We make parts for arm prostheses and sell them through dealers, whose prosthetists fit them to the wearer. We need a right adult myoelectric hand on a below-elbow socket, for people who use it all day at work and at home.

1. The wearer commands it with two muscle signals, from the skin electrodes our dealers stock (27 x 18 x 10 mm).
2. It does a tip pinch, a key grip, a flat hand, pointing with one finger and a grip round a bottle, all without help from the other hand.
3. A fingertip pinches with 7 N. The fingers close in 1 s or less.
4. A 30 kg bag can hang on the closed fingers without drawing power.
5. A fingertip bears knocks of 30 N from the palm's side and from the back, and 40 N sideways. The thumb bears 40 N. The wearer can lean 300 N on the palm, over a rail or flat on a table.
6. It is at most 210 mm long from wrist face to middle fingertip, and 95 mm across the palm at the knuckles. Complete with socket and battery it weighs at most 1,050 g.
7. It mates with the standard quick-disconnect wrist unit: 50 mm ring, 40 mm coupling body, four contacts, 6 A. The other hand turns the wrist and takes the hand off without tools.
8. The socket follows a scan of each wearer's limb. The reference limb ends 135 mm behind the wrist face. Sweat must not reach the electrics.
9. It runs at 7.4 V for a 12-hour day with 400 grips, and charges from our 12 V adapter (5.5 x 2.1 mm plug). One switch stops all drives. No cable runs outside.
10. A dealer can exchange a finger with hand tools.
11. We expect to sell 200 a year. It is a premium product: reliability comes before price.

---

## What the loads ask of a finger

Three cases size the fingers.

- **Bag:** 30 kg is about 300 N, or 75 N per finger at the middle joint. With the finger closed to 72°, that joint lies 35.5 mm to the palm's side of the knuckle: 75 N x 35.5 mm = 2.7 N m, held with no current.
- **Pinch:** 7 N at the tip, under power.
- **Knock:** 30 N on the fingertip's pad, 6 mm short of its end. The middle joint is coupled to the knuckle, so that point moves like the end of a 135 mm lever when the finger is open: 4.05 N m at the knuckle.

Pointing and odd-shaped objects need fingers that close separately. The key grip and the flat hand need a thumb that swings under power as well as closing. That makes six motors: one per finger and two in the thumb.

## Where the motors and the battery go

| Choice | Alternative | Why it loses |
|---|---|---|
| Finger motors in the palm | Motor inside each finger | Worm case 22 mm, flange 3 and motor 32 make a 57 mm segment instead of 38. The hand would reach 206 mm, just allowed, but the little finger's segment would grow by 25 mm, and every motor lead would bend at a knuckle |
| Fine lead screw | Ball screw, about 90% efficient | The bag's 460 N would turn it back with about 46 mN m, so it needs a brake or constant current |
| Battery in the socket | Battery in the palm | The 32 mm between wrist plate and middle motor hold the thumb's swing drive. The pack is 36.5 mm wide even when turned across, so the hand would have to grow, with 88 g more at its end |
| Printed socket | Carbon laminate | Thinner, but every wearer needs a form, and the hatch ledge and panel seats must be bonded in |

Each finger drive reaches 63 mm behind its knuckle. Four 14 mm fingers, about 19 mm apart, span 71.5 mm, and the shell over them 82 mm.

## A screw that holds the bag

A 10 mm coreless motor with a 36:1 head turns an M4 x 0.7 screw. Its bronze nut pulls the finger through two links on a 7 mm crank; 8.2 mm of stroke gives 72°.

- **Pull:** 1.8 mN m x 36 x 0.8 = 52 mN m. At 32% screw efficiency, 2π x 0.32 x 52 / 0.7 = 149 N.
- **Torque:** the links act 5.7 to 7.0 mm from the knuckle. Less the spring's pull, this gives 0.83 N m at the ends of the stroke and 1.0 N m in a pinch.
- **Speed:** 30,000 rpm / 36 x 0.7 mm = 9.7 mm/s free, so 0.85 s, and about 0.9 s with friction.
- **Holding:** below 50% efficiency the nut can't drive the screw.
- **Bag:** 2.7 N m / 5.85 mm = 460 N on the thrust bearing, which is good for 830 N. Each link carries 230 N over 2.8 mm² at its eye, 82 MPa.
- **Knock:** 4.05 N m / 5.7 mm = 710 N. From the palm's side it pulls on the thrust bearing, still under 830 N. From the back it pushes the screw against the motor flange, whose two M1.6 screws take 355 N each: 355 / 1.27 mm² = 280 MPa, and class 80 yields at 600.

A crossed link from the knuckle lug to the fingertip's core bends the middle joint by 90° over the same stroke, with no motor there. A small spring takes up the play of pins and nut. Each finger is homed on its open stop.

## A thumb that swings and closes

Two worm drives with equal cases and worms work on a common carrier: one in the palm for the swing, one in the thumb for flexion. Each worm meshes with a toothed sector of a 28-tooth wheel, keyed to the carrier, and holds its joint when unpowered.

- **Swing:** 1.8 x 49 x 0.8 x 28 x 0.4 = 0.79 N m. A 7 N side push at the pad needs about 0.4, and the bellows an estimated 0.12.
- **Flexion:** 1.8 x 100 x 0.72 x 28 x 0.4 = 1.45 N m. A 7 N pinch at 57 mm needs 0.4.
- **Knock:** 40 N x 57 mm / 9.8 mm = 233 N along the worm. Its thrust bearings bear 640 N.

A silicone bellows covers both thumb joints.

## Leaning on the palm

The shells are resin with a 1.8 mm wall, so a lean shouldn't rest on them alone. Three webs, 2.4 mm thick and 74 mm long in total, stand between the finger modules and pass the push from the palm pad to the chassis: 300 / 178 mm² = 1.7 MPa if shared evenly. More webs do the same behind the heel pad, which meets a table before the bellows' collar does.

## Socket, sweat and supply

An inner socket takes the limb and bears in the outer one at the rim and at a bulkhead. The bay ahead of it holds the pack and the socket board. An O-ring round the bulkhead and a gland on each electrode lead keep sweat out, and a hole drains the space between the sockets.

The thumb swings before the digits close, so five motors run together: 5 x 0.8 = 4 A through the 6 A wrist contacts. A day takes 12 h x 80 mA = 0.96 Ah for the electronics. It takes 400 x 2 x 0.9 s x 4 A = 0.8 Ah for the grips, counted at full load. The pack holds 2.2 Ah.

Each motor has its own six-wire lead and plug. The thumb's lead hangs in a slack bow inside the bellows and is clamped in the thumb cover. Supply and ground cross the hand on two AWG24 wires each.

## Materials and processes at 200 a year

Moulds pay only for rubber, which can't be machined well. Metal is cut from bar and strip, and hard covers are printed.

| Pieces | Material | Process | What it asks of the shape |
|---|---|---|---|
| Chassis, knuckle housings, segments, cores, motor flanges, worm cases, carrier, thumb back | 7075-T6 | Milled; anodised, but flanges left plain and thumb back painted | Pockets with round corners, few set-ups |
| Wrist plate, wrist ring | 7075-T6, 6061-T6 | Turned | Round outlines |
| Lead screws, worms, pins | 420 stainless | Turned, hardened, ground | Shoulders and lead-ins |
| Nuts, bushes, wheels | Phosphor bronze | Turned; wheels hobbed | Worm's throat turned in |
| Links | 301 spring strip | Laser-cut, eyes finished in a jig | Flat |
| Palm and back shells, thumb cover | Tough resin | Printed, painted | Inserts for screws |
| Sockets, hatch, battery tray | PETG, but carbon-filled nylon for outer socket and hatch | Filament-printed | Outer socket lies down, so layers run along the arm |
| Finger covers, bellows, electrode mounts | Silicone | Pressed | Bellows and mounts must strip off; finger covers are locked in holes of their cores |
| Grip pads | Nitrile | Pressed, glued | Open two-plate mould |

**Bought:** gearmotors with encoders, bearings, wrist unit, battery pack, electrodes, button, jack, seals and screws.

## Building it and changing a finger

Finger modules and thumb drives are built and greased on the bench. They go on the chassis with the wrist plate, then the main board, shells, thumb covers and bellows. In the socket, the wrist ring is glued in, the panel parts and supply follow, then the hand's coupling, the inner socket and last the hatch. All socket plugs are reached through the hatch.

To change a finger, the dealer takes off the back shell, unplugs the lead, undoes two M2.5 screws and slides the module out. For the little finger the main board comes off first, as its edge lies partly over one of these screws.

## Check against the brief

| Need | Verdict |
|---|---|
| 1 Two electrodes | Met, with two seats for the 27 x 18 x 10 mm electrodes; signal quality to be tested on wearers |
| 2 Grips | The joint ranges and the powered thumb allow all five. How two muscle signals choose among them, without the key on the hand's back, isn't shown and is to be worked out in the control software |
| 3 Pinch, closing | 9 N in the pinch pose, met by sum; with the finger nearly straight about 6 N at 0.8 A, and 6 x 1 / 0.8 = 7.5 N at the 1 A its driver allows: to be measured, as the screw's 32% is an estimate. 0.9 s at 7.4 V, met; just over 1 s with the pack nearly empty: will the buyer take that, or should the hand stop closing sooner and the day be shorter? |
| 4 Bag | Finger drives hold by sum, 460 of 830 N; hold of the wrist unit, and of the socket on the arm, to be tested |
| 5 Knocks, lean | Thrust bearings hold, 710 of 830 N and 233 of 640 N. Sideways knocks, and the wrist unit and thumb under a lean, to be tested. Socket under a lean: an estimated 18 MPa along its layers, to be tested. PETG bears 35 there, and half its strength is too much for a plastic that props up a person daily. So the outer socket and hatch are printed in carbon-filled nylon, which costs more; its strength is to be tested on printed bars. Lean on a table: missed. The swung-out thumb lies about level with the heel pad, so it may touch as well. It is built for 40 N, not for a share of 300 N, so the heel pad must stand clear below it, and the heel grows thicker. The pad's middle also lies 14 mm beside the wrist's axis: 300 N x 14 mm = 4.2 N m rolls the hand toward the thumb, as the wrist's brake holds only 1 N m. How far the pad must stand out, and where, is to be worked out. The model below doesn't have this change, which holds up its release |
| 6 Size, mass | 187 of 210 mm and 82 of 95 mm, met; about 1,030 g, estimated: hand 530, printed sockets 290, battery and fittings 210. That is too near 1,050 to call met, so the first one must be weighed. The thicker heel will add to it, as would a bigger pack: where to save as much is to be worked out |
| 7 Wrist | Met: 50 mm ring, 40 mm body, four contacts with 4 A in a full grip and 5.7 A at most, of 6 A; turned and released by hand |
| 8 Sweat | Inner socket drawn for the reference limb; its sections are to be taken from each scan. Sealed at bulkhead, leads and electrode windows; to be tested |
| 9 Supply | 1.8 of 2.2 Ah, met by sum with a new pack; one aged to 80% has nothing to spare, so the pack must grow or be renewed before then, which the buyer has yet to decide; the charger takes 12 V, one button cuts all drives, and no cable runs outside |
| 10 Finger exchange | Met with hex keys and a cross-head screwdriver |
| 11 Volume, price | Processes suit 200 a year; not costed. Reliability isn't shown: 400 grips a day are 146,000 a year, so screws, nuts, worm wheels and bellows need an endurance test |

Two more limits stay open until the buyer answers:

- The finger joints are open, so the hand isn't for washing or rain. If it must be, it needs a glove, which isn't in the model.
- The resin shells must stay under 55 °C, which rules out a hot car. If wearers will leave it in one, the shells need a resin that stands more heat, and the battery, which cuts out at 60 °C, and the PETG inner socket must stand it too.

design.py (build123d, millimetres) builds the pieces and their assembly, and ends with product, the parts list, where each made piece names the folder of its shop programs. Its other words: bodies: what moves as one, the first standing still; joins: how the copies of a body hold; joints: a tree, each at 0 in the pose drawn; stops: copies that meet at the end of a range; loops: pins that close a linkage; couples: gears, screws, belts and cables; springs: their two ends; order: each copy with the way it comes from, and how far; show: about six seconds of the product at work; stands: false if it is held, hung or bolted down; mounted: what a wall, door or bench holds; slings: cloth or cord fast to two bodies; carries: the load of its use; yearly: how many are made in a year; spec: the ratings, loads, sizes and flows of such a product; drives: what moves each axis; tools: tool points with their payload; harnesses: wires and cables with their ends, holds and runs, cut to length. Part 1 of 3:

FILE: design.py
"""Right myoelectric hand with six motors, on a below-elbow socket."""
import functools
import math
from bisect import bisect
from itertools import accumulate

from build123d import *


# Hand frame: origin in the wrist face, X to the fingertips, Y to the thumb side, Z out of the back.
WRIST_HEIGHT = 46.7  # the edge of the palm is the lowest point
HAND = Plane(origin=(0, 0, WRIST_HEIGHT), x_dir=(0, -1, 0), z_dir=(-1, 0, 0)).location
RUN, PRESS, PRINT_GAP = 0.03, 0.01, 0.2  # play of a running fit, grip of a pin in its hole, gap at printed and laser-cut faces

# ---------------------------------------------------------------- skins
# Rows: x, y0, y1, z0, z1, fullness above, fullness below, height of the widest line.
HAND_ROWS = (
    (0.5, -24, 24, -24, 24, 2, 2, 0),
    (7, -29, 28.5, -25, 24.3, 2.1, 2.3, 0),
    (16, -37, 34.5, -25, 24.3, 2.4, 2.8, -1),
    (28, -44.5, 36.5, -23.5, 24, 2.4, 3.4, -1),
    (45, -46.5, 35.5, -19.5, 22.3, 2.5, 4, 0),
    (62, -46.3, 35, -17, 21, 2.5, 4, 1),
    (78, -45, 35, -16.4, 20, 2.4, 4, 2),
    (86.5, -43, 34, -15.7, 19.2, 2.2, 4, 2),
    (93, -38, 31, -13, 17.8, 2.3, 3.5, 3),
    (98, -30, 23.5, -8, 15.6, 2.3, 3, 4),
    (101.5, -19, 12, -2, 13.3, 2.4, 2.6, 5.5),
    (103, -9, 2, 4.5, 9.5, 2.2, 2.2, 7),
)
KNUCKLE_SKEW, SKEW_FROM, SKEW_TO, PALM_MIDDLE = 0.17, 30, 90, -5  # the knuckle line falls back toward the little finger
SHELL_WALL, SHELL_SEAM, SHELL_LIP = 1.8, -2, 1.5
SOCKET_ROWS = (
    (-230, -27, 67, -25, 56.5),
    (-205, -28.5, 64, -25.3, 56),
    (-175, -30.5, 56.5, -26, 53.5),
    (-145, -31, 47, -27.5, 48.5),
    (-105, -30, 40, -28.5, 41),
    (-60, -27, 32, -27.3, 32),
    (-22, -25.3, 26, -25.3, 26),
    (-1.5, -25, 25, -25, 25),
)
LINER_ROWS = (  # the inner socket, shaped to the limb
    (-245, -22, 62, -18.5, 49.5),  # the brim flares off the skin
    (-237, -23, 63.5, -15.4, 46.4),  # the ears close in behind the elbow's condyles, and the arm hangs on these
    (-229, -23.5, 63.5, -18.2, 49.2),
    (-218, -24.4, 62.2, -21.6, 52.6),
    (-205, -25.5, 60.2, -22.2, 52.6),
    (-185, -25.5, 54.5, -17, 44),
    (-160, -23, 45, -15, 38.5),
    (-142, -18, 36, -13.5, 34.5),
    (-133, -11, 27, -8, 27),
    (-128, -3, 18, -1, 19),
)
SOCKET_WALL, LINER_WALL, BAY_LINING, BAY_FROM = 2.4, 3.4, 1.2, -126  # ahead of the bulkhead the outer wall carries a lean alone, and is lined
SOCKET_RIM, HEM_FROM, HEM, LINER_BRIM = -221, -202, 1.2, 5
LINER_BANDS, LINER_FIT = ((SOCKET_RIM, -200), (-134, LINER_ROWS[-1][0])), 0.2  # rim band and bulkhead bear all round in the outer socket
TRIM_LINE = ((10, 70, 0), (-215, 70, 0), (-248, 48, -35), (-231.5, 8, 8), (-231.5, -12.5, 8), (-253, -50, -35), (-215, -70, 0), (10, -70, 0))
LINER_FOOT = (43, 8.5, 10)  # diameter and centre of the stem on the bulkhead
LEAD_HOLES, GLAND_D, SENSOR_LEAD_D = ((11, 35.5), (9, -18)), 5, 2  # sealed ways of the electrodes' leads through the bulkhead
SEAL_AT, SEAL_D, SEAL_GROOVE = -131, 2, (2.8, 1.55)  # O-ring round the bulkhead; width of its groove, and depth from the outer socket
# Finger cover, drawn for the longest distal segment: x, half width, z0, z1.
COVER_ROWS = ((3, 6.6, -4.2, 4.4), (7, 7.1, -6.8, 4.4), (14, 7.1, -9, 4.1), (20, 6.7, -8.2, 3.7), (25, 6.5, -8, 2.6),
              (31, 6.7, -11, 0.5), (38, 6.6, -13.8, -2.6), (43.5, 5.5, -14.3, -5.2), (46.8, 3.6, -13.2, -7.7), (48, 1, -11.6, -10))
# Thumb and its pad, along the thumb from the flexion axis: x, half width, z0 (pad side), z1 (back).
THUMB_ROWS = ((17, 9.6, -1, 19), (30, 9.3, 0, 18.6), (43, 9, 1, 17.8), (53, 8.6, 1.4, 16.6), (62, 7.2, 2, 14), (66.8, 4.6, 3, 11), (68.5, 1.2, 5.5, 7.5))
THUMB_ROOM_ROWS = ((11, 7, 1.6, 16.2), (19, 7, 1.6, 16.2), (25, 8, 1.4, 17.2), (36, 7.9, 3.6, 16.8), (50, 7.6, 4, 15.6))
THUMB_NECK_ROWS = ((-8, 12.4, -2, 22), (8, 11, -1, 21.4), (12.5, 9.6, -1, 19.5), (14.8, 9.1, -0.6, 18.6))  # ends in the bead behind the cuff
THUMB_HEEL, THUMB_SIDE, COVER_START, MOTOR_TROUGH = -6.8, 8.3, 13.8, (12.8, 50.5)
THUMB_PAD_ROWS = ((36, 2.4, 0.5, 4.5), (37, 3.3, 0, 5), (41, 3.7, -0.2, 5.6), (45, 6.3, -1.7, 8.4), (49.5, 7.3, -2.6, 10.4),
                  (55, 7.4, -2.4, 10.8), (61.5, 6.2, -0.9, 9.2), (65.3, 4, 1, 6.8), (66.6, 1.2, 2.6, 5.6))
THUMB_KEEL_ROWS = ((34, 8.4, 1, 17), (48, 8, 1.6, 16.8), (56, 7.2, 1.8, 15.4), (61, 5.8, 2, 13.6), (64, 3.2, 3.2, 10))  # the pad straddles it
THUMB_SEAM, THUMB_PAD_FLOOR, THUMB_PAD_RIM, THUMB_SCREWS, THUMB_GRIP, BOND = 9.5, 2.5, Pos(55, 0, 5) * Rot(0, -5, 0), (54, 60), 2.5, 0.1
LEAD_GRIP, LEAD_D, LEAD_WAY = (20, 3.4), 2.2, (28, -7.6, 12.3)
# The folds of the bellows, from the palm out: centre, tilt toward Y, lean toward X, half length, half width.
# The first is its seat on the palm shell, which stands off the index motor far enough for a wall of 0.7 under it.
BELLOWS_FOLDS = ((30, 21.6, -14.8, 37, 0, 22.8, 21.2), (30.2, 21.6, -19.8, 32.5, 3, 21.4, 19.6), (30.7, 21.7, -25.1, 25.5, 6, 20.5, 18.1),
                 (31.5, 21.8, -29.8, 18.5, 8, 20, 16.8), (32.3, 21.5, -34.3, 12, 10, 19.6, 15.4), (33, 21, -38.5, 5.5, 13, 19, 14.4),
                 (34.3, 20.5, -42.4, 1, 18, 17.4, 13.2))
BELLOWS_RIB, BELLOWS_WALL, BELLOWS_FULL, FOLD_LAND, COLLAR = 1.6, 1.2, 2.5, 0.5, 1.5
COLLAR_WALL, COLLAR_ROOM, COLLAR_BEAD = 1.2, 2.8, (0.8, -1.4, -2.3)  # bead: height, from, to
ROOT_BAND, ROOT_STEP, ROOT_GRIP = 0.9, 0.5, 0.3  # the bellows' band, stretched on behind the bead
CORD_D = 0.8  # binds each end behind its bead against the 10 N that a full swing pulls

# ---------------------------------------------------------------- fingers
# Knuckle axis, splay, proximal length, distal length, core length, flexion as drawn.
FINGERS = {
    "index": ((97, 24.5, 1), 1, 38, 48, 42, 0),
    "middle": ((101, 5, 4.5), -1, 38, 48, 42, 0),
    "ring": ((97, -14, 5.5), 2.5, 38, 40, 30, 8),
    "little": ((87, -33, 2), 0, 32, 34.5, 30, 0),
}
KNUCKLE_TRAVEL = 72
# Finger frame: origin on the knuckle axis, x along the open finger, z to its back.
FINGER_WIDTH, FORK_WIDTH, LUG_WIDTH = 14, 9.8, 7
FINGER_BACK, WEB, JOINT_RISE, JOINT_R, TONGUE_R, EDGE_R = 6.5, 1.3, 2, 4.5, 3, 3
LUG_R, LUG_FRONT, LINK_WINDOW, EAR_R, PALM_EDGE_R = 8, 6.5, 14, 2.4, 1.5
PIVOT_D, PIVOT_HEAD, BUSH_D, BUSH_LENGTH, BUSH_FLANGE = 3, (5, 0.8), 4, 3.3, 4.8
PIVOT_SEAT, PIVOT_PRESS, PIVOT_SOCKET = 1.9, 0.015, (1.5, 1.2)  # length and grip in the cheek; size and depth of the hexagon in the head
PIVOT_BUSH_FIT, THUMB_BUSH_FIT = (0.03, 0.02), (0.02, 0.01)  # grip in the seat, and what the bore closes by when pressed in
SCALLOP_R = 2.1  # from the anchor pin to the face of the open stop
PIN_D, EYE_D, PIN_LENGTH, LINK_THICK = 2, 2.05, 8.3, 1.2
KNURL, PIN_HEAD_D, LOW_HEAD = (2.08, 1.8), 3, 0.4  # diameter and length of the straight knurl under each pin's head
LANE = LUG_WIDTH / 2 + 0.1  # the links run between the lug and the cheeks
CRANK, DRIVE_LINK = (7, -49), 12.5  # radius and angle of the crank pin
ANCHOR, HORN = (6, 48), (5, -62)  # pins of the coupling link on the lug and on the distal core
SCREW_Z, SCREW_D, LEAD, SCREW_TIP, CREST_D = -6.5, 4, 0.7, -4.8, 3.96  # the crests of the M4-6g pass through the bearing
NUT_D, NUT_FLAT, TRUNNION_D, NUT_SPAN = 7, 3, 2.5, 11.6
GUIDE_END, GUIDE_SPAN, GUIDE_R, GUIDE_WIDTH = -19.8, 11.8, 3, 2.6  # grooves in which the nut's trunnions run
HOUSING_FRONT, POCKET_END, HOUSING_END, HOUSING_TOP, ROOF = -6.6, -19.9, -28.3, 1, -3.45
HOUSING_SCREWS = ((-14, -3.1), (-14, 3.1))
SPRING_WIRE, SPRING_D, SPRING_TENSION, SPRING_COILS = 0.45, 4, 1, {"index": 26, "little": 21}  # close-wound, with an initial tension in N
SPRING_LOOP = 2.5  # from the last coil to the inside of its loop
POST_LENGTH, POST_NECK, LINK_POST, CHEEK_POST = 7, (1.2, 0.8, 5.9), (8, -1.5), (-6, 3)  # the spring's posts; neck: diameter, width, place
POST_SHOULDER, RIVET_HEAD = (3, 0.8), 2.8  # of the post that is riveted into the link
GRIP_AT, GRIP_LENGTH = 10.5, 14

# ---------------------------------------------------------------- drives, all
# Drive frame: origin in the housing's end face, z toward the motor.
BEARING, NOSE_BEARING = (4, 7, 2), (3, 7, 2)  # 617/4 guides a spindle, 618/3 the nose of a worm
SCREW_THRUST, WORM_THRUST = (5, 10, 4), (4, 9, 4)  # F5-10M, good for 830 N at rest, takes the hook's 460 N; F4-9M, 640 N, the thumb's 233 N
RING_GRIP, SLIP, LEAD_IN, END_FLOAT, RING_GAP = 0.005, 0.01, 0.3, 0.05, 0.2  # inner rings are pressed on, k6; outer rings slide in, H7
JOURNAL, NOSE_JOURNAL = BEARING[0] + RING_GRIP, NOSE_BEARING[0] + RING_GRIP
MOUTH_D, SHOULDER_D, RING_SHOULDERS, SCREW_COLLAR = 10, 6.4, (4.8, 6), (9, 1)
SPACER = (5.4, 9.8, 0.3)  # on the flange's spigot: a lead screw's collar pushes on it, and a worm's rear bearing stops on it by its outer ring
FLANGE, FLANGE_ROUND, SPIGOT, FLANGE_EAR, FLANGE_BOSS = (14, 12, 3), 5, 0.8, 2, 10.4
FLANGE_SCREWS, MOTOR_SCREWS = ((5.3, -4.3), (-5.3, 4.3)), ((0, 3.7), (0, -3.7))
REAR_BEARING, FLANGE_FLOOR = END_FLOAT - SPIGOT, 1.6
FLANGE_THREAD, PIVOT_THREAD, POST_THREAD = (4.5, 5.5), (4.8, 6), (4, 5)  # depths tapped and drilled
MOTOR_D, MOTOR_SHORT, MOTOR_LONG, MOTOR_PILOT, MOTOR_THREAD = 10, 32, 36, (4, 1), 2.4
TANG, TANG_DEPTH, SHAFT_END = 1.5, 2, FLANGE_FLOOR - 0.15
MODULE, TEETH, WORM_D, WORM_LENGTH, BACKLASH = 0.7, 28, 8.2, 7, 0.07
WHEEL_FACE, WHEEL_HUB, WHEEL_HUB_D, WHEEL_SLOT, WHEEL_SEAT = 6, 6.3, 7, 6.4, 4.2
WHEEL_FLAT, WHEEL_D, WHEEL_WRAP = WHEEL_SEAT - 0.02, 21.9, 5  # the teeth wrap the worm over this width, and are eased beyond it to let the grease in
CENTRES = (MODULE * TEETH + WORM_D) / 2
HELIX = math.degrees(math.atan(MODULE / WORM_D))
# Worm case frame: origin on the wheel's axis, x toward the motor, z toward the worm.
CASE_WIDTH, CASE_NOSE, CASE_END, CASE_TOP, CASE_CHEEK, CASE_WINDOW, CASE_SCREWS = 13, -11.6, 10.1, 22.6, 4, 17, (-3.2, 3.2)
WORM_SHOULDER, NOSE_R = CASE_END - SPIGOT - SPACER[2] - WORM_THRUST[2], 3
SCREW_SEAT, WORM_SEAT = SPIGOT + SPACER[2] + SCREW_COLLAR[1], CASE_END + WORM_SHOULDER  # depths at which the leading thrust bearings begin
SCREW_BORE, WORM_BORE = POCKET_END - HOUSING_END + 1.5, CASE_END - CASE_NOSE + 1.5  # depths drilled, with run-out for the reamer
AXLE_D, AXLE_SEAT, AXLE_BUSH_D = 3.99, 3.97, 5.5
YOKE_GAP, YOKE_WIDTH, YOKE_R, YOKE_PLATE, YOKE_EDGE = 13.3, 17.4, 4, 3, 2

# ---------------------------------------------------------------- thumb axes
SWING_AT, SWING_DRAWN, SWING_TRAVEL = (23, 21.8, -17), 5, 90
THUMB_DROP, THUMB_AHEAD, THUMB_OPEN, THUMB_TRAVEL = 2 * WHEEL_SEAT + YOKE_PLATE, 18.5, 54, 55
CASE_SEAT = CASE_TOP - CENTRES + THUMB_SEAM  # the top of the worm case within the thumb

# ---------------------------------------------------------------- palm
DECK, DECK_TOP, BAR, BAR_FROM, FOOT, PAD_THICK = 3.5, 8.5, 1, 67, (4.5, 11, 28, -5), 2.5
CHASSIS_OUTLINE = ((5.5, -13, 1), (5.8, -17.1, -3), (12.5, -22, 3.5), (53, -31, -3), (62, -36, 3), (76.5, -37, 2), (81.5, -27, -3), (86.3, -21, 2),
                   (91.3, -7.5, -3), (91.5, -3.4, 1), (91.5, 13, 1), (91.4, 17.1, -3), (85.4, 27.5, 3), (73, 27.5, 3), (65, 23, -3),
                   (34, 23, -3), (29, 26.5, 2), (17, 26.5, 2), (11, 17, -3), (5.5, 13, 1))
WINDOW, WIRE_WINDOWS = (9, 11, 3.2), ((34.5, 6), (34.5, -11.5))
SHELL_SCREWS = ((62, 14.8), (52, -24.3), (12.8, -21.5))
FOOT_SCREWS, FOOT_SCREW_Z = (-9.5, 0, 9.5), 1.8
MAIN_BOARD, MAIN_BOARD_AT, BOARD_NOTCH = (39, 48, 1), (59.5, -5, 11.7), 7.6
MAIN_BOARD_SCREWS = ((75.5, 13), (75.5, -21.5), (54, -4.5))
MAIN_PLUGS = {"index": ("J1", 18.7), "middle": ("J2", 8.7), "ring": ("J3", -8), "little": ("J4", -18.3),  # along the wrist edge
              "swing": ("J5", -9.3), "thumb": ("J6", 18.7), "light": ("J7", -18.5), "wrist": ("J8", 4.8)}
PALM_PAD, PALM_PAD_AT, PALM_RIBS = (28, 52), (71, -5, -15), 4
PALM_FLOOR, PALM_WEB, PALM_WEBS = 2.2, 2.4, ((14.8, 64.6, 87), (-4.7, 56.5, 85), (-24.1, 54.7, 78))  # webs: y, from x, to x
HEEL, HEEL_PAD, HEEL_FLOOR = Pos(31, -14, -29.2) * Rot(0, -7, 0), (26, 25, 6), 3  # seat of the pad that meets a table before the bellows' collar
HEEL_WEBS, HEEL_RIBS, HEEL_RIB_TOP = ((-2.7, 12, 58), (-25.2, 15, 49.5)), (21, 31, 41), -11  # webs: y, from x, to x; ribs across them at x
LIGHT_AT, LIGHT, LIGHT_BAND, LIGHT_SEAT = (19, 2.6, 25), (21, 11.5), 1.7, -3.2
LIGHT_BOARD, LIGHT_BOARD_AT, LIGHT_SCREWS = (22, 24, 1.6), (3, 0, -7), ((10.5, -6), (10.5, 4))
RESET_HOLE, RESET_D, DIMPLE, DIMPLE_D = (68.5, 13), 2.5, (17, 16, 20.2), 1.6
LUG_DISH, LUG_DISH_R = (-2.6, 0, 19), 8  # blends the back into the notch of each lug
LUG_GAP, LUG_ROOM_END = 0.25, -7  # the back shell clears each lug's dome by this much, as far back as this x
KEY_TRAVEL, BUTTON_TRAVEL = 0.2, 1.5

# ---------------------------------------------------------------- wrist and socket
RING_D, RING_RIM, RING_BODY, RING_LENGTH, RING_LIP = 50, 1.5, 46, 22.5, 36  # 50 mm lamination ring of the quick-disconnect wrist
COUPLING_D, COUPLING_LENGTH, PLUG_D, PLUG_FLANGE, PLUG_FACE = 40, 21, 33, 36, 1.5
PLATE_D, PLATE, WRIST_WIRES, WRIST_WAY = 44, (0.5, 5.5), (0, 14.8), 6
PLUG_SCREWS = ((6, 12), (-6, 12), (-6, -12), (6, -12))
RING_GROOVES = (-6, -18)  # key the glue
RING_SCREW_AT, RING_SCREW_TURNS = -11, (190, 280)
BUTTON_AT, PORT_AT, VENT_AT = (-82, 20), (-61, 22), (-186, 36)  # along the arm, and degrees from the back toward the thumb side
DRAIN_AT = (-136, 200)  # lets out what sweat gets between the sockets
SEAM_ENDS, SEAM_D = ((-122, 85), (-57, 93)), 0.9
BUTTON_D, PORT_D, PANEL = 16, 8, 5
RIM_SCREW_AT, RIM_SCREW_TURNS, RIM_GRIP = -210, (62, 182, 302), 4
ELECTRODE, ELECTRODES_AT, ELECTRODE_PROUD = (27, 18, 10), ((-160, 0), (-160, 180)), 4  # how far the contacts stand into the limb
ELECTRODE_FACE = -LINER_WALL - ELECTRODE_PROUD
MOUNT_SLEEVE, MOUNT_WEB, MOUNT_GRIP, WINDOW_GAP, WINDOW_LIP = 1.2, (3, 0.8), 0.2, 5.4, (-2.6, -1)  # web: span, thickness
BAY_TURN = 22
BAY = Pos(0, 2.7, 3.9) * Rot(-BAY_TURN, 0, 0)  # frame of the battery tray
BATTERY, BATTERY_AT, TRAY_WALL, TRAY_SIDE, TRAY_SCREWS = (66.5, 36.5, 17.2), -70, 1.6, -24, (-92, -72)
HATCH, HATCH_ROUND, HATCH_APEX = (-122, -39), 12, -2.5  # over the board's plugs
HATCH_WAY = ((-98, -2, 14), (-86, 44, 60), (-59, 0, 10), (-86, -44, 60), (-98, 2, 14))  # tapered, so that a lean's pull flows round it
HATCH_LEDGE, HATCH_GRIP, HATCH_SCREWS = 3.2, 2.4, (-117, -44)
SOCKET_BOARD, SOCKET_BOARD_AT = (34, 42, 1.6), (-81, 0, -13)
SOCKET_BOARD_SCREWS = ((13, 17), (13, -17), (-2, 17), (-2, -17))
SOCKET_BOARD_PEGS = ((-13.8, -2.5), (-13.8, 2.5), (13.8, -3.75), (13.8, 3.75))  # of the Nano-Fit headers

ABOVE = (Align.CENTER, Align.CENTER, Align.MIN)
CUT = Mode.SUBTRACT
ACROSS, FLIP, SIDEWAYS = Rot(-90, 0, 0), Rot(180, 0, 0), Rot(90, 0, 0)  # z onto +y, onto -z, onto -y
WRIST = Plane.YZ.location
FINGER_DRIVE = Plane((HOUSING_END, 0, SCREW_Z), x_dir=(0, 1, 0), z_dir=(-1, 0, 0)).location
WORM_DRIVE = Plane((CASE_END, 0, CENTRES), x_dir=(0, 0, 1), z_dir=(1, 0, 0)).location
SWING_CASE = Pos(SWING_AT) * Rot(0, 0, -90)
SWING = Pos(SWING_AT) * Rot(-SWING_DRAWN, 0, 0)
AXLE = Pos(THUMB_AHEAD, 0, -THUMB_DROP)
THUMB_CASE = SWING * AXLE * Rot(0, THUMB_OPEN, 0) * FLIP
THUMB = THUMB_CASE * Pos(0, 0, CENTRES - THUMB_SEAM)


# ================================================================ outlines and skins
def polar(radius, angle):
    return radius * math.cos(math.radians(angle)), radius * math.sin(math.radians(angle))


def heading(a, b):
    return math.degrees(math.atan2(b[1] - a[1], b[0] - a[0]))


def contour(*corners):
    """A face bounded, anticlockwise, by arcs (x, y, radius) and their tangents. A negative radius is hollow, 0 is sharp."""
    spans = []
    for (x0, y0, r0), (x1, y1, r1) in zip(corners, corners[1:] + corners[:1]):
        out = Vector(polar(1, heading((x0, y0), (x1, y1)) - math.degrees(math.acos((r0 - r1) / math.hypot(x1 - x0, y1 - y0)))))
        spans.append((Vector(x0, y0) + out * r0, Vector(x1, y1) + out * r1))
    edges = []
    for (a, b), (c, _) in zip(spans, spans[1:] + spans[:1]):
        edges.append(Edge.make_line(a, b))
        if (c - b).length > 1e-6:
            edges.append(Edge.make_tangent_arc(b, b - a, c))
    return Face(Wire(edges))


def oval(y0, y1, z0, z1, above=2.0, below=None, mid=None, count=24):
    """Points at even steps round a section. Fullness 2 is an ellipse, 4 nearly square."""
    mid = (z0 + z1) / 2 if mid is None else mid
    points = []
    for way, high, power in ((1, z1 - mid, above), (-1, z0 - mid, below or above)):
        turns = [k * math.pi / 240 for k in range(241)]
        radii = [(abs(math.cos(t)) ** power + abs(math.sin(t)) ** power) ** (-1 / power) for t in turns]
        fine = [((y0 + y1) / 2 + way * (y1 - y0) / 2 * r * math.cos(t), mid + high * r * math.sin(t)) for r, t in zip(radii, turns)]
        run = [0, *accumulate(map(math.dist, fine, fine[1:]))]
        for k in range(count // 2):
            s = run[-1] * k / (count // 2)
            i = bisect(run, s) - 1
            points.append(tuple(a + (b - a) * (s - run[i]) / (run[i + 1] - run[i]) for a, b in zip(fine[i], fine[i + 1])))
    return points


def blend(rows, count):
    """Rows at even steps, on curves through the given ones that never overshoot."""
    steps = [math.hypot(b[0] - a[0], max(abs(v - u) for u, v in zip(a[1:5], b[1:5]))) for a, b in zip(rows, rows[1:])]
    rates = [[(v - u) / h for u, v in zip(a, b)] for a, b, h in zip(rows, rows[1:], steps)]
    slopes = [rates[0], *([2 * p * q / (p + q) if p * q > 0 else 0 for p, q in zip(a, b)] for a, b in zip(rates, rates[1:])), rates[-1]]
    out = []
    for i in range(count):
        s, k = i * sum(steps) / (count - 1), 0
        while k < len(steps) - 1 and s > steps[k]:
            s, k = s - steps[k], k + 1
        t, h = s / steps[k], steps[k]
        out.append([(1 + 2 * t) * (1 - t) ** 2 * a + t * (1 - t) ** 2 * h * p + t * t * (3 - 2 * t) * b + t * t * (t - 1) * h * q
                    for a, b, p, q in zip(rows[k], rows[k + 1], slopes[k], slopes[k + 1])])
    return out


def hoop(points):
    return Wire([Edge.make_spline([Vector(p) for p in points], periodic=True, parameters=list(range(len(points) + 1)))])


def skin(rows, wall=0.0, count=20):
    """A smooth solid along X through the rows, or the room inside a wall."""
    rows = [(x, y0 + wall, y1 - wall, z0 + wall, z1 - wall, *rest) for x, y0, y1, z0, z1, *rest in rows]
    return Solid.make_loft([hoop([(r[0], y, z) for y, z in oval(*r[1:])]) for r in blend(rows, count)])


def digit(rows, full=2.5):
    return skin([(x, -half, half, z0, z1, full) for x, half, z0, z1 in rows])


@functools.cache
def hand_skin(wall=0.0):
    """The body of the hand from the wrist to the knuckles, or the room inside a wall."""
    front = HAND_ROWS[-1][0]
    rows = [(x - wall * max(1 - (front - x) / 14, 0) - (k == 0) * wall / 3, y0 + wall, y1 - wall, z0 + wall, z1 - wall, *rest)
            for k, (x, y0, y1, z0, z1, *rest) in enumerate(HAND_ROWS)]
    sections = []
    for x, *section in blend(rows, 26):
        share = min(max((x - SKEW_FROM) / (SKEW_TO - SKEW_FROM), 0), 1)
        skew = KNUCKLE_SKEW * (1 - math.cos(math.pi * share)) / 2
        sections.append(hoop([(x + skew * (y - PALM_MIDDLE), y, z) for y, z in oval(*section)]))
    return Solid.make_loft(sections)


def fold_plane(fold):
    return Plane(Pos(fold[:3]) * Rot(fold[3], 0, 0) * Rot(0, -fold[4], 0))


def fold_hoop(fold, inset=0.0, rib=0.0, lift=0.0):
    """The outline of the bellows at a fold. Ribs stand highest on the two sides that the swing opens and closes."""
    long, wide = fold[5:]
    points = []
    for u, v in oval(-long, long, -wide, wide, BELLOWS_FULL, count=16):
        size = 1 + (rib * (1 + 0.5 * abs(v) / wide) - inset) / math.hypot(u, v)
        points.append(fold_plane(fold).from_local_coords((u * size, v * size, lift)))
    return hoop(points[11:] + points[:11])


@functools.cache
def bellows_skin(wall=0.0):
    x, half, z0, z1 = THUMB_ROWS[0]
    cuff = (*(THUMB * Pos(x, 0, (z0 + z1) / 2)).position, -SWING_DRAWN, 90 - THUMB_OPEN, (z1 - z0) / 2, half)
    folds, land = (*BELLOWS_FOLDS, cuff), FOLD_LAND + wall / 2
    faces = [Face(fold_hoop(end, wall)) for end in (folds[0], cuff)]
    side = lambda *hoops: Solid.make_loft(hoops).faces().filter_by(GeomType.PLANE, reverse=True)
    band = ROOT_BAND + wall / 3
    edge, heel, start = (fold_hoop(folds[0], wall - out, lift=-lift) for out, lift in ((0, 0), (0, band), (ROOT_STEP, band + 0.2)))
    faces += side(edge, heel) + side(heel, start)
    for a, b in zip(folds, folds[1:]):
        crest = fold_hoop([(u + v) / 2 for u, v in zip(a, b)], wall, 0 if b is cuff else BELLOWS_RIB, -ROOT_BAND / 2 if a is folds[0] else 0)
        end = fold_hoop(b, wall, lift=0 if b is cuff else land / 2)
        faces += side(start, crest, end)
        if b is not cuff:
            faces += side(end, start := fold_hoop(b, wall, lift=-land / 2))
    return Solid(Shell(faces))


def row_at(rows, x):
    return min(blend(rows, 2000), key=lambda row: abs(row[0] - x))


@functools.cache
def on_skin(rows, x, turn, sunk=0.0):
    """A frame on a socket's skin: z points out, x toward the hand."""
    _, y0, y1, z0, z1 = row_at(rows, x)
    ray = Axis((x, (y0 + y1) / 2, (z0 + z1) / 2), (0, *polar(1, 90 - turn)))
    point, normal = max(skin(rows).find_intersection_points(ray), key=lambda hit: hit[0].dot(ray.direction))
    return Plane(point - normal * sunk, x_dir=Vector(1, 0, 0) - normal * normal.X, z_dir=normal).location


def rod(d, z0, z1, at=Location(), mode=Mode.ADD):
    """A round boss, or with mode=CUT a hole, along the z of a frame."""
    with Locations(at * Pos(0, 0, min(z0, z1))):
        Cylinder(d / 2, abs(z1 - z0), align=ABOVE, mode=mode)


def block(xs, ys, zs, at=Location(), r=0.0, mode=Mode.ADD):
    """A block, or with mode=CUT a pocket, between limits; r rounds its upright corners."""
    (x0, x1), (y0, y1), (z0, z1) = sorted(xs), sorted(ys), sorted(zs)
    plan = contour((x0 + r, y0 + r, r), (x1 - r, y0 + r, r), (x1 - r, y1 - r, r), (x0 + r, y1 - r, r))
    extrude(at * Pos(0, 0, z0) * plan, z1 - z0, mode=mode)


def both(width):
    return -width / 2, width / 2


def turned(*profile, at=Location(), mode=Mode.ADD):
    """Revolves a profile of (diameter, z) about the z of a frame."""
    section = Face(Wire.make_polygon([(d / 2, 0, z) for d, z in profile]))
    add(at * Solid.revolve(section, 360, Axis.Z), mode=mode)


def tapped(d, core, depth, drilled, at):
    """A blind tapped hole with the drill's point, down from a frame's origin."""
    turned((0, 0), (d, 0), (d, -depth), (core, -depth), (core, -drilled), (0, -drilled - 0.18 * core), at=at, mode=CUT)


def countersunk(d, at, depth):
    """Clearance hole and seat of an ISO 10642 screw."""
    head, hole = 2.24 * d, d + 0.2
    turned((0, 0), (head, 0), (hole, (hole - head) / 2), (hole, -depth), (0, -depth), at=at, mode=CUT)


# ================================================================ finger linkage
def knuckle(name):
    at, splay = FINGERS[name][:2]
    return Pos(at) * Rot(0, 0, splay)


def spot(point, y=0.0):
    return Pos(point[0], y, point[1])


def coupling_length(proximal):
    horn = polar(*HORN)
    return round(math.dist(polar(*ANCHOR), (proximal + horn[0], JOINT_RISE + horn[1])), 1)


def crank_pin(flexion):
    return polar(CRANK[0], CRANK[1] - flexion)


def nut_place(flexion):
    x, z = crank_pin(flexion)
    return x - math.sqrt(DRIVE_LINK ** 2 - (z - SCREW_Z) ** 2), SCREW_Z


def cheek_post(proximal):
    return proximal + CHEEK_POST[0], CHEEK_POST[1]


@functools.cache
def linkage(name):
    """Frames of a finger's moving parts, as drawn."""
    proximal, flexion = FINGERS[name][2], FINGERS[name][5]
    crank, nut, anchor = crank_pin(flexion), nut_place(flexion), polar(*ANCHOR)
    joint = polar(math.hypot(proximal, JOINT_RISE), heading((0, 0), (proximal, JOINT_RISE)) - flexion)
    reach, link = math.dist(joint, anchor), coupling_length(proximal)
    angle = heading(joint, anchor) + math.degrees(math.acos((reach ** 2 + HORN[0] ** 2 - link ** 2) / (2 * reach * HORN[0])))
    horn = [a + b for a, b in zip(joint, polar(HORN[0], angle))]
    frames = {
        "base": Location(),
        "drive": FINGER_DRIVE,
        "nut": spot(nut),
        "drive link": spot(nut) * Rot(0, -heading(nut, crank), 0),
        "proximal": Rot(0, flexion, 0),
        "coupling link": spot(anchor) * Rot(0, -heading(anchor, horn), 0),
        "distal": spot(joint) * Rot(0, HORN[1] - angle, 0),
    }
    frames["link post"] = frames["coupling link"] * spot(LINK_POST, LANE + LINK_THICK) * SIDEWAYS
    frames["cheek post"] = frames["proximal"] * spot(cheek_post(proximal), -FINGER_WIDTH / 2) * ACROSS
    return {part: knuckle(name) * frame for part, frame in frames.items()}


def spring_span(name):
    """Where a finger's spring leaves each of its posts."""
    a, b = ((linkage(name)[post] * Pos(0, 0, POST_NECK[2])).position for post in ("link post", "cheek post"))
    step = (b - a).normalized() * (PIN_D + PRESS) / 2
    return a + step, b - step


# ================================================================ finger pieces
def motor_seat(at, thrust, seat, depth):
    """A bore that steps down to the thrust bearing and again to the ball bearing, and two tapped holes for the motor flange."""
    mouth, ring = MOUTH_D + SLIP, BEARING[1] + SLIP
    turned((0, 0), (mouth + 2 * LEAD_IN, 0), (mouth, -LEAD_IN), (mouth, -seat), (ring, -seat), (ring, -depth), (0, -depth - 0.18 * ring), at=at, mode=CUT)
    rod(thrust[1] + SLIP, -seat - thrust[2], -seat, at, CUT)
    for point in FLANGE_SCREWS:
        tapped(1.6, 1.25, *FLANGE_THREAD, at * Pos(point))


def lug_dome(gap=0.0):
    """The crown of a knuckle lug, or with a gap the room that the back shell leaves round it."""
    middle, r = LUG_FRONT - LUG_R, LUG_R + gap
    with BuildPart() as dome:
        crown = contour((middle - r, -10, 0), (middle + r, -10, 0), (middle, polar(*ANCHOR)[1], r))
        extrude(Plane.XZ * crown, LUG_WIDTH / 2 + gap, both=True)
        fillet([e for e in dome.edges() if abs(e.center().Y) > 1 and e.center().Z > -9], EDGE_R + gap)
    return dome.part


def make_knuckle_housing():
    anchor, bottom = polar(*ANCHOR), SCREW_Z - FLANGE[1] / 2
    with BuildPart() as dome:
        add(lug_dome())
        lug = contour((HOUSING_FRONT + 0.2, ROOF, 0), (0, 0, -ROOF), (LUG_FRONT - 1.5, anchor[1], 3), (LUG_FRONT + 1, 14, 0), (HOUSING_FRONT + 0.2, 14, 0))
        extrude(Plane.XZ * lug, LUG_WIDTH, both=True, mode=Mode.INTERSECT)
        block((anchor[0] + SCALLOP_R, 20), both(20), both(40), mode=CUT)  # the open stop
    with BuildPart() as housing:
        block((HOUSING_END, crank_pin(KNUCKLE_TRAVEL)[0] - EAR_R), both(FINGER_WIDTH), (bottom, HOUSING_TOP))  # its front is the closed stop
        fillet(housing.edges().filter_by(Axis.X).group_by(Axis.Z)[0].sort_by(Axis.Y)[-1], FLANGE_ROUND)
        block((POCKET_END, 0), both(FORK_WIDTH), (bottom, ROOF), r=1.6, mode=CUT)  # way of the nut and links
        block((POCKET_END, 0), both(FINGER_WIDTH), (bottom, SCREW_Z - 2.2), mode=CUT)
        block((GUIDE_END, 0), both(GUIDE_SPAN), both(GUIDE_WIDTH), Pos(0, 0, SCREW_Z + RUN), r=GUIDE_R, mode=CUT)  # they keep a push from bending the screw
        add(dome.part)
        neck = contour((HOUSING_FRONT - 3, ROOF, 0), (-5, ROOF, 0), (-5, 4, 0), (HOUSING_FRONT + 0.2, 4, 0), (HOUSING_FRONT - 1.4, HOUSING_TOP + 1.6, -1.6), (HOUSING_FRONT - 3, HOUSING_TOP, 0))
        extrude(Plane.XZ * neck, LUG_WIDTH / 2, both=True)
        rod(BUSH_D, *both(LUG_WIDTH), ACROSS, CUT)
        rod(PIN_D, *both(LUG_WIDTH), spot(anchor) * ACROSS, CUT)
        motor_seat(FINGER_DRIVE, SCREW_THRUST, SCREW_SEAT, SCREW_BORE)
        for point in HOUSING_SCREWS:
            rod(2.5, ROOF, HOUSING_TOP, Pos(point), CUT)
    return housing.part


def make_motor_flange():
    long, wide, thick = FLANGE
    (x, y), corner = FLANGE_SCREWS[0], (long / 2 - FLANGE_ROUND, wide / 2 - FLANGE_ROUND)
    with BuildPart() as flange:
        extrude(contour((x, y, long / 2 - x), (*corner, FLANGE_ROUND), (-x, -y, long / 2 - x), (-corner[0], -corner[1], FLANGE_ROUND)), FLANGE_EAR)
        rod(FLANGE_BOSS, 0, thick)
        rod(MOUTH_D - RUN, END_FLOAT - SPIGOT, 0)  # backs the spacer, and so keeps the spindle's push off the gearhead
        rod(BEARING[1] + SLIP, -SPIGOT, REAR_BEARING + BEARING[2] + RING_GAP, mode=CUT)
        rod(RING_SHOULDERS[1], 0, FLANGE_FLOOR, mode=CUT)
        rod(MOTOR_PILOT[0], 0, thick, mode=CUT)
        for point in MOTOR_SCREWS:
            block(both(3.2), (0, 2 * point[1]), (-SPIGOT, 0), mode=CUT)
            rod(3.2, 0, FLANGE_FLOOR, Pos(point), CUT)
            turned((0, 0), (3, 0), (1.7, 0.65), (1.7, thick), (0, thick), at=Pos(*point, FLANGE_FLOOR), mode=CUT)
        for point in FLANGE_SCREWS:
            rod(1.7, 0, thick, Pos(point), CUT)
    return flange.part


def make_thrust_spacer():
    bore, d, thick = SPACER
    with BuildPart() as spacer:
        rod(d, 0, thick)
        rod(bore, 0, thick, mode=CUT)
    return spacer.part


def lead_screw_levels():
    """The rear of the collar, the shoulder of the front bearing, the two ends of the thread's relief, and the tip."""
    shoulder = -SCREW_SEAT - SCREW_THRUST[2] - RING_GAP
    relief = shoulder - BEARING[2] - LEAD_IN
    return SCREW_COLLAR[1] - SCREW_SEAT, shoulder, relief, relief - 1.1, HOUSING_END - SCREW_TIP


def lead_screw_profile():
    """Each inner ring is pressed over a lead-in up to a shoulder of its own."""
    (collar, shoulder, relief, start, tip), step, seat = lead_screw_levels(), RING_SHOULDERS[0], SCREW_THRUST[0]
    return ((JOURNAL - 0.4, SHAFT_END), (JOURNAL, SHAFT_END - 0.2), (JOURNAL, REAR_BEARING), (step, REAR_BEARING), (step, collar), (SCREW_COLLAR[0], collar),
            (SCREW_COLLAR[0], -SCREW_SEAT), (seat, -SCREW_SEAT), (seat, shoulder + LEAD_IN), (step, shoulder), (JOURNAL, shoulder), (JOURNAL, relief + LEAD_IN),
            (JOURNAL - 0.2, relief), (3, relief), (3, start), (CREST_D, start), (CREST_D, tip + 0.5), (3, tip))


def make_lead_screw():
    profile = lead_screw_profile()
    with BuildPart() as screw:
        turned((0, profile[0][1]), *profile, (0, profile[-1][1]))
        block(both(6), both(TANG), (SHAFT_END - TANG_DEPTH, SHAFT_END), mode=CUT)  # takes the flats of the motor shaft
    return screw.part


def make_drive_nut():
    with BuildPart() as nut:
        rod(NUT_D, *both(LUG_WIDTH), ACROSS)
        rod(TRUNNION_D - RUN, *both(NUT_SPAN), ACROSS)
        block(both(NUT_D), both(LUG_WIDTH), (NUT_FLAT, NUT_D), mode=CUT)  # slides under the housing's roof
        rod(SCREW_D, *both(NUT_D + 1), WRIST, CUT)
    return nut.part


def make_drive_link():
    """Pinned at both ends: the nut pulls the finger shut and pushes it open, and the finger's two stops end the nut's travel."""
    with BuildPart() as link:
        extrude(contour((0, 0, 2.6), (DRIVE_LINK, 0, 2.2)), LINK_THICK)
        rod(TRUNNION_D, 0, LINK_THICK, mode=CUT)
        rod(EYE_D, 0, LINK_THICK, Pos(DRIVE_LINK, 0), CUT)
    return link.part


def rivet_shank(at=Location(), mode=Mode.ADD):
    """The countersunk end of the link's spring post, or its hole."""
    turned((0, 0), (RIVET_HEAD, 0), (PIN_D, (RIVET_HEAD - PIN_D) / 2), (PIN_D, LINK_THICK), (0, LINK_THICK), at=at, mode=mode)


def coupling_link(proximal):
    """Cranked to pass under the bush of the middle joint."""
    length = coupling_length(proximal)
    knee = length - 5
    with BuildPart() as link:
        extrude(contour((0, 0, 2.1), (3.3, -4.4, -3), (*LINK_POST, 2.1), (13, -5.9, -4), (knee, 4.8, 8), (length, 0, 2.1), (knee + 0.3, 3, -3.3), (5, 5.6, -4)), LINK_THICK)
        for x in (0, length):
            rod(EYE_D, 0, LINK_THICK, Pos(x, 0), CUT)
        rivet_shank(Pos(LINK_POST), CUT)
    return link.part


def make_coupling_link():
    return coupling_link(FINGERS["index"][2])


def make_short_coupling_link():
    return coupling_link(FINGERS["little"][2])


def palm_edge(length):
    """A frame on the straight palm-side edge of a proximal segment."""
    crank, joint = polar(*CRANK), (length, JOINT_RISE)
    slope = heading(crank, joint) - math.degrees(math.asin((JOINT_R - EAR_R) / math.dist(crank, joint)))
    return spot(crank) * Rot(0, -slope, 0) * Pos(0, 0, -EAR_R)


def proximal_segment(length):
    crank, anchor, joint, under_web = polar(*CRANK), polar(*ANCHOR), (length, JOINT_RISE), FINGER_BACK - WEB
    with BuildPart() as segment:
        block((-9, length + 4), both(FINGER_WIDTH), (0, 20), palm_edge(length))
        block((-20, length + 20), both(20), (FINGER_BACK, 30), mode=CUT)
        long_edges = segment.edges().sort_by(SortBy.LENGTH)[-4:].sort_by(Axis.Z)
        fillet(long_edges[2:], EDGE_R)
        fillet(long_edges[:2], PALM_EDGE_R)
        side = contour((0, 0, 3.4), (*crank, EAR_R), (*joint, JOINT_R), (anchor[0] + SCALLOP_R + 0.5, FINGER_BACK, 0.5), (*anchor, -SCALLOP_R))
        extrude(Plane.XZ * side, FINGER_WIDTH, both=True, mode=Mode.INTERSECT)  # the web's rear edge stops on the lug
        block((-5, length + 6), both(FORK_WIDTH), (-9, under_web), mode=CUT)
        block((length + 2.2, length + 6), both(FORK_WIDTH), (0, FINGER_BACK), mode=CUT)
        block((0, LINK_WINDOW), (under_web, 12), (-LUG_WIDTH / 2 + 0.1, -FINGER_WIDTH), SIDEWAYS, r=3.2, mode=CUT)
        for point, d in (((0, 0), PIVOT_D), (joint, PIVOT_D), (crank, PIN_D)):
            rod(d, *both(FINGER_WIDTH), spot(point) * ACROSS, CUT)
        rod(PIN_D, -FINGER_WIDTH / 2, 0, spot(cheek_post(length)) * ACROSS, CUT)
    return segment.part


def make_proximal_segment():
    return proximal_segment(FINGERS["index"][2])


def make_short_proximal_segment():
    return proximal_segment(FINGERS["little"][2])


def core_keys(length):
    """Places of the holes through which the silicone keys itself to the core."""
    return (0.3 * length, -2.2), (0.57 * length, -2.6), (0.78 * length, -0.14 * length)


@functools.cache
def distal_core(length):
    _, knee, _ = core_keys(length)
    with BuildPart() as core:
        side = contour((0, 0, TONGUE_R), (*polar(*HORN), 2.1), (knee[0] - 3, knee[1] - 10.4, -8), (length - 2, -0.205 * length, 2), (*knee, 2.8))
        extrude(Plane.XZ * side, LUG_WIDTH / 2, both=True)
        for point, d in (((0, 0), BUSH_D), (polar(*HORN), PIN_D), *((key, 2.5) for key in core_keys(length))):
            rod(d, *both(LUG_WIDTH), spot(point) * ACROSS, CUT)
    return core.part


def make_distal_core():
    return distal_core(FINGERS["index"][4])


def make_short_distal_core():
    return distal_core(FINGERS["little"][4])


def cover_form(length):
    """The outer form of a finger cover; its heel lies between the cheeks of the proximal segment."""
    start, heel = COVER_ROWS[0][0], JOINT_R + 0.8
    size = (length - start) / (COVER_ROWS[-1][0] - start)
    with BuildPart() as form:
        add(digit([(start + (x - start) * size, half, z0 * math.sqrt(size), z1 * (size ** 0.6 if z1 < 0 else 1)) for x, half, z0, z1 in COVER_ROWS]))
        block((0, heel), both(20), (-12, 1.5), mode=CUT)
        for side in (1, -1):
            block((0, heel), (side * (FORK_WIDTH / 2 - 0.3), side * 10), both(20), mode=CUT)
    return form.part


def finger_cover(name):
    with BuildPart() as cover:
        add(cover_form(FINGERS[name][3]))
        add(distal_core(FINGERS[name][4]), mode=CUT)
    return cover.part


def make_finger_cover():
    return finger_cover("index")


def make_ring_finger_cover():
    return finger_cover("ring")


def make_little_finger_cover():
    return finger_cover("little")


def make_finger_pad():
    with BuildPart() as pad:
        block(both(GRIP_LENGTH), both(FINGER_WIDTH - 2 * PALM_EDGE_R), (-0.6, 0), r=1.5)  # lies on the edges of both cheeks
        fillet(pad.edges().group_by(Axis.Z)[0], 0.4)
        block(both(GRIP_LENGTH), both(FORK_WIDTH), (0, 1.8), r=1.5)
        block((2, GRIP_LENGTH), (LANE - 0.4, FORK_WIDTH), (0.3, 2), r=0.5, mode=CUT)  # way of the coupling link
        for x in (-4.2, 0, 4.2):
            block(both(2.4), both(FORK_WIDTH - 1.6), (-1.4, 0), Pos(x, 0), r=1.1)
        fillet(pad.edges().group_by(Axis.Z)[0], 0.7)
    return pad.part


def make_pivot_pin():
    """Pressed into the near cheek, so that it turns in the bushes only."""
    (head, high), seat, d, end = PIVOT_HEAD, PIVOT_D + PIVOT_PRESS, PIVOT_D - RUN, -FINGER_WIDTH
    with BuildPart() as pin:
        turned((0, high), (head - 0.8, high), (head, high - 0.4), (head, 0), (seat, 0), (seat, -PIVOT_SEAT), (d, -PIVOT_SEAT - 0.2), (d, end + 0.1), (d - 0.2, end), (0, end))
        tapped(2, 1.6, *PIVOT_THREAD, Pos(0, 0, end) * FLIP)
        key, deep = PIVOT_SOCKET
        turned((0, high), (key, high), (key, high - deep - 0.3), (0, high - deep - 0.3 - 0.3 * key), mode=CUT)
        hex_socket(key + RUN, high, deep)
    return pin.part


def make_pivot_bush():
    flange, d, bore = (FORK_WIDTH - LUG_WIDTH) / 2 - 0.05, BUSH_D + PIVOT_BUSH_FIT[0], PIVOT_D + PIVOT_BUSH_FIT[1]
    with BuildPart() as bush:
        turned((bore, flange), (BUSH_FLANGE, flange), (BUSH_FLANGE, 0), (d, 0), (d, 0.3 - BUSH_LENGTH), (d - 0.3, -BUSH_LENGTH), (bore, -BUSH_LENGTH))
    return bush.part


def dowel(d, length):
    with BuildPart() as pin:
        rod(d, 0, length)
        chamfer(pin.edges().filter_by(GeomType.CIRCLE), 0.2)
    return pin.part


def knurled_pin(length, head, d=PIN_D + PRESS):
    """Pressed in up to its head; the knurl cuts into the mouth of the hole."""
    knurl, long = KNURL
    with BuildPart() as pin:
        turned((0, -head), (PIN_HEAD_D - 0.4, -head), (PIN_HEAD_D, 0.2 - head), (PIN_HEAD_D, 0), (knurl, 0), (knurl, long), (d, long),
               (d, length - 0.2), (d - 0.4, length), (0, length))
    return pin.part


def make_link_pin():
    return knurled_pin(PIN_LENGTH, LINK_THICK)


def make_crank_pin():
    return knurled_pin(FINGER_WIDTH, LOW_HEAD)


def spring_neck():
    neck, wide, at = POST_NECK
    turned((neck, at - wide / 2), (3, at - wide / 2), (3, at + wide / 2), (neck, at + wide / 2), mode=CUT)

def make_cheek_post():
    with BuildPart() as post:
        add(knurled_pin(POST_LENGTH, LOW_HEAD, PIN_D - RUN))
        spring_neck()
    return post.part


def make_spring_post():
    """Its shoulder stands on the coupling link, and its end is peened flush in the link's countersink."""
    d, top = POST_SHOULDER[0], LINK_THICK + POST_SHOULDER[1]
    with BuildPart() as post:
        turned((0, LINK_THICK), (d, LINK_THICK), (d, top), (PIN_D, top), (PIN_D, POST_LENGTH - 0.2), (PIN_D - 0.4, POST_LENGTH), (0, POST_LENGTH))
        rivet_shank()
        spring_neck()
    return post.part


def play_spring(name):
    """Hooked on both posts, it draws the coupling link forward with 4.5 N at most, and so takes up the play of the pins and the nut."""
    with BuildPart() as spring:
        rod(SPRING_D, 0, length := round(math.dist(*spring_span(name)), 2))
        rod(SPRING_D - 2 * SPRING_WIRE, 0, length, mode=CUT)
    return spring.part


def make_finger_spring():
    return play_spring("index")


def make_short_finger_spring():
    return play_spring("little")


# ================================================================ thumb pieces
def case_floor():
    """Level of the underside of the case's nose, which the carrier's round edge meets at full swing."""
    along, up = polar(1, SWING_TRAVEL - SWING_DRAWN)
    return (YOKE_WIDTH / 2 - YOKE_EDGE) * up - (WHEEL_SEAT + YOKE_EDGE) * along + YOKE_EDGE


def case_nose():
    """Centre and radius of the nose's corner, which lies against the carrier when the thumb is open."""
    up, along = polar(1, THUMB_OPEN)
    r = (-CASE_NOSE * along - case_floor() * up - WHEEL_SEAT) / (along + up - 1)
    return CASE_NOSE + r, case_floor() + r, r


def make_worm_case():
    floor = case_floor()
    with BuildPart() as case:
        side = contour((0, 0, CASE_CHEEK), (CASE_END, CENTRES - FLANGE[0] / 2, 0), (CASE_END, CASE_TOP, 0), (CASE_NOSE + 4, CASE_TOP - 4, 4),
                       case_nose(), (-CASE_CHEEK - 1.6, floor - 1.6, -1.6))
        extrude(Plane.XZ * side, CASE_WIDTH / 2, both=True)
        block((CASE_NOSE, 30), both(CASE_WIDTH), both(60), r=NOSE_R, mode=Mode.INTERSECT)
        block(both(30), both(WHEEL_SLOT), (-6, floor), mode=CUT)
        block(both(CASE_WINDOW), both(WHEEL_SLOT), (0, CENTRES - 2.5), r=1.6, mode=CUT)
        rod(AXLE_BUSH_D, *both(CASE_WIDTH), ACROSS, CUT)
        motor_seat(WORM_DRIVE, WORM_THRUST, WORM_SEAT, WORM_BORE)
        for x in CASE_SCREWS:
            rod(2.5, CENTRES, CASE_TOP, Pos(x, 0), CUT)
    return case.part


def worm_profile():
    d, tip, half, end, nose = JOURNAL, WORM_D + 2 * MODULE, WORM_LENGTH / 2, CASE_END + SHAFT_END, CASE_NOSE + 0.1
    shoulder = -WORM_SHOULDER - WORM_THRUST[2] - RING_GAP  # of the nose bearing
    return ((d - 0.4, end), (d, end - 0.2), (d, WORM_SHOULDER), (SHOULDER_D, WORM_SHOULDER), (SHOULDER_D, half), (tip, half), (tip, -half), (SHOULDER_D, -half),
            (SHOULDER_D, -WORM_SHOULDER), (d, -WORM_SHOULDER), (d, shoulder + LEAD_IN), (d - 0.2, shoulder), (NOSE_JOURNAL, shoulder),
            (NOSE_JOURNAL, nose + LEAD_IN), (NOSE_JOURNAL - 0.2, nose))


def worm_gap(d):
    """Width of the worm's groove at a diameter."""
    return math.pi * MODULE / 2 + (d - WORM_D) * math.tan(math.radians(20))


def make_worm():
    profile, lead = worm_profile(), math.pi * MODULE
    root, out = WORM_D - 2.5 * MODULE, WORM_D + 2.5 * MODULE
    section = Face(Wire.make_polygon([(d / 2, 0, side * worm_gap(d) / 2) for d, side in ((root, -1), (out, -1), (out, 1), (root, 1))]))
    groove = Solid.sweep(section, Wire([Edge.make_helix(lead, lead, WORM_D / 2)]), is_frenet=True)
    with BuildPart() as worm:
        turned((0, profile[0][1]), *profile, (0, profile[-1][1]), at=Rot(0, 0, 40))
        for k in range(-3, 2):
            add(Pos(0, 0, (k + 0.5) * lead) * groove, mode=CUT)
        block(both(6), both(TANG), (profile[0][1] - TANG_DEPTH, profile[0][1]), mode=CUT)
    return worm.part


def wheel_flank(level, side, high):
    """Radius and angle on the wheel of the point that a point of the worm's flank touches, at a level across the face and so high above the wheel's axis."""
    pitch, under = MODULE * TEETH / 2, CENTRES - high
    r = math.hypot(level, under)
    along = side * (math.pi * MODULE - worm_gap(2 * r) + BACKLASH) / 2 + MODULE / 2 * math.atan2(level, under)
    slope = side * math.tan(math.radians(20)) * under / r + MODULE / 2 * level / r ** 2
    touch = (pitch - high) / slope
    return math.hypot(touch, high), math.degrees(math.atan2(touch, high) + (along - touch) / pitch)


def tooth_gap(z):
    """The section of a gap between two of the wheel's teeth, at a place across the face."""
    level = z * (1 - (1 - WHEEL_WRAP / WHEEL_FACE) * (2 * z / WHEEL_FACE) ** 6)
    root = CENTRES - math.sqrt((WORM_D / 2 + 1.25 * MODULE) ** 2 - level ** 2)
    flanks = [[wheel_flank(level, side, root + (WHEEL_D / 2 - root) * share) for share in (0.1, 0.3, 0.5, 0.75, 1)] for side in (-1, 1)]
    left, right = ([Vector(*polar(*point), z) for point in flank] for flank in flanks)
    floor = (*polar(root, (flanks[0][0][1] + flanks[1][0][1]) / 2), z)
    return Wire([Edge.make_spline(left), Edge.make_line(left[-1], right[-1]), Edge.make_spline(right[::-1]), Edge.make_three_point_arc(right[0], floor, left[0])])


@functools.cache
def worm_sector():
    """Eleven throated teeth that wrap the worm and bear on it along a line. One of its two flats lies on the carrier's plate and keys it."""
    gap = Solid.make_loft([tooth_gap(WHEEL_HUB * k / 8) for k in range(-4, 5)])
    with BuildPart() as wheel:
        rod(WHEEL_D, *both(WHEEL_FACE), Rot(0, 0, 225))
        Torus(CENTRES + MODULE, WORM_D / 2, rotation=(0, 0, 225), mode=CUT)  # the throat
        rod(WHEEL_HUB_D, *both(WHEEL_HUB))
        block((-WHEEL_FLAT, WHEEL_D), (-WHEEL_FLAT, WHEEL_D), both(2 * WHEEL_HUB), mode=Mode.INTERSECT)
        for k in range(-2, 10):
            add(Rot(0, 0, k * 360 / TEETH) * gap, mode=CUT)
        rod(AXLE_D + SLIP, *both(WHEEL_HUB), mode=CUT)
    return wheel.part


def make_swing_wheel():
    return worm_sector()


def make_flexion_wheel():
    return worm_sector()


def make_thumb_axle():
    return dowel(AXLE_D, YOKE_WIDTH)


def make_thumb_bush():
    length, d, bore = (CASE_WIDTH - WHEEL_SLOT) / 2, AXLE_BUSH_D + THUMB_BUSH_FIT[0], AXLE_D + RUN + THUMB_BUSH_FIT[1]
    with BuildPart() as bush:
        turned((bore, 0), (d - 0.3, 0), (d, 0.3), (d, length), (bore, length))
    return bush.part


def make_thumb_carrier():
    """A plate that keys both wheels, with a fork on each face: one straddles the swing case, the other the thumb's."""
    side, top, bottom, front = YOKE_WIDTH / 2, -WHEEL_SEAT, -WHEEL_SEAT - YOKE_PLATE, THUMB_AHEAD + YOKE_R
    with BuildPart() as carrier:
        block((-side, front), both(YOKE_WIDTH), (bottom, top))
        fillet(carrier.edges().filter_by(Axis.X).group_by(Axis.Z)[-1].sort_by(Axis.Y)[-1], YOKE_EDGE)  # passes the index motor
        extrude(Plane.YZ * contour((0, 0, YOKE_R), (-YOKE_R, top, 0), (YOKE_R, top, 0)), side, both=True)
        block(both(YOKE_GAP), both(20), (top, 10), mode=CUT)
        heel = THUMB_AHEAD - YOKE_R - 1.6
        arm = contour((THUMB_AHEAD, -THUMB_DROP, YOKE_R), (front, bottom + 0.5, 0), (heel - 1, bottom + 0.5, 0), (heel - 1, bottom, 0), (heel, bottom - 1.6, -1.6))
        extrude(Plane.XZ * arm, side, both=True)
        block((0, 30), both(YOKE_GAP), (-30, bottom), mode=CUT)
        for at in (WRIST, AXLE * ACROSS):
            rod(AXLE_SEAT, -side, side, at, CUT)
    return carrier.part


def cuff_hoop(x, inset):
    """The outline of the bellows' cuff at a place along the thumb."""
    _, half, z0, z1 = THUMB_ROWS[0]
    return hoop([(x, y, z) for y, z in oval(inset - half, half - inset, z0 + inset, z1 - inset, BELLOWS_FULL)])


@functools.cache
def thumb_form():
    with BuildPart() as form:
        add(digit(THUMB_NECK_ROWS))
        extrude(Face(cuff_hoop(COVER_START + 0.5, BELLOWS_WALL)), 4, dir=(1, 0, 0))
        add(digit(THUMB_ROWS))
    return form.part
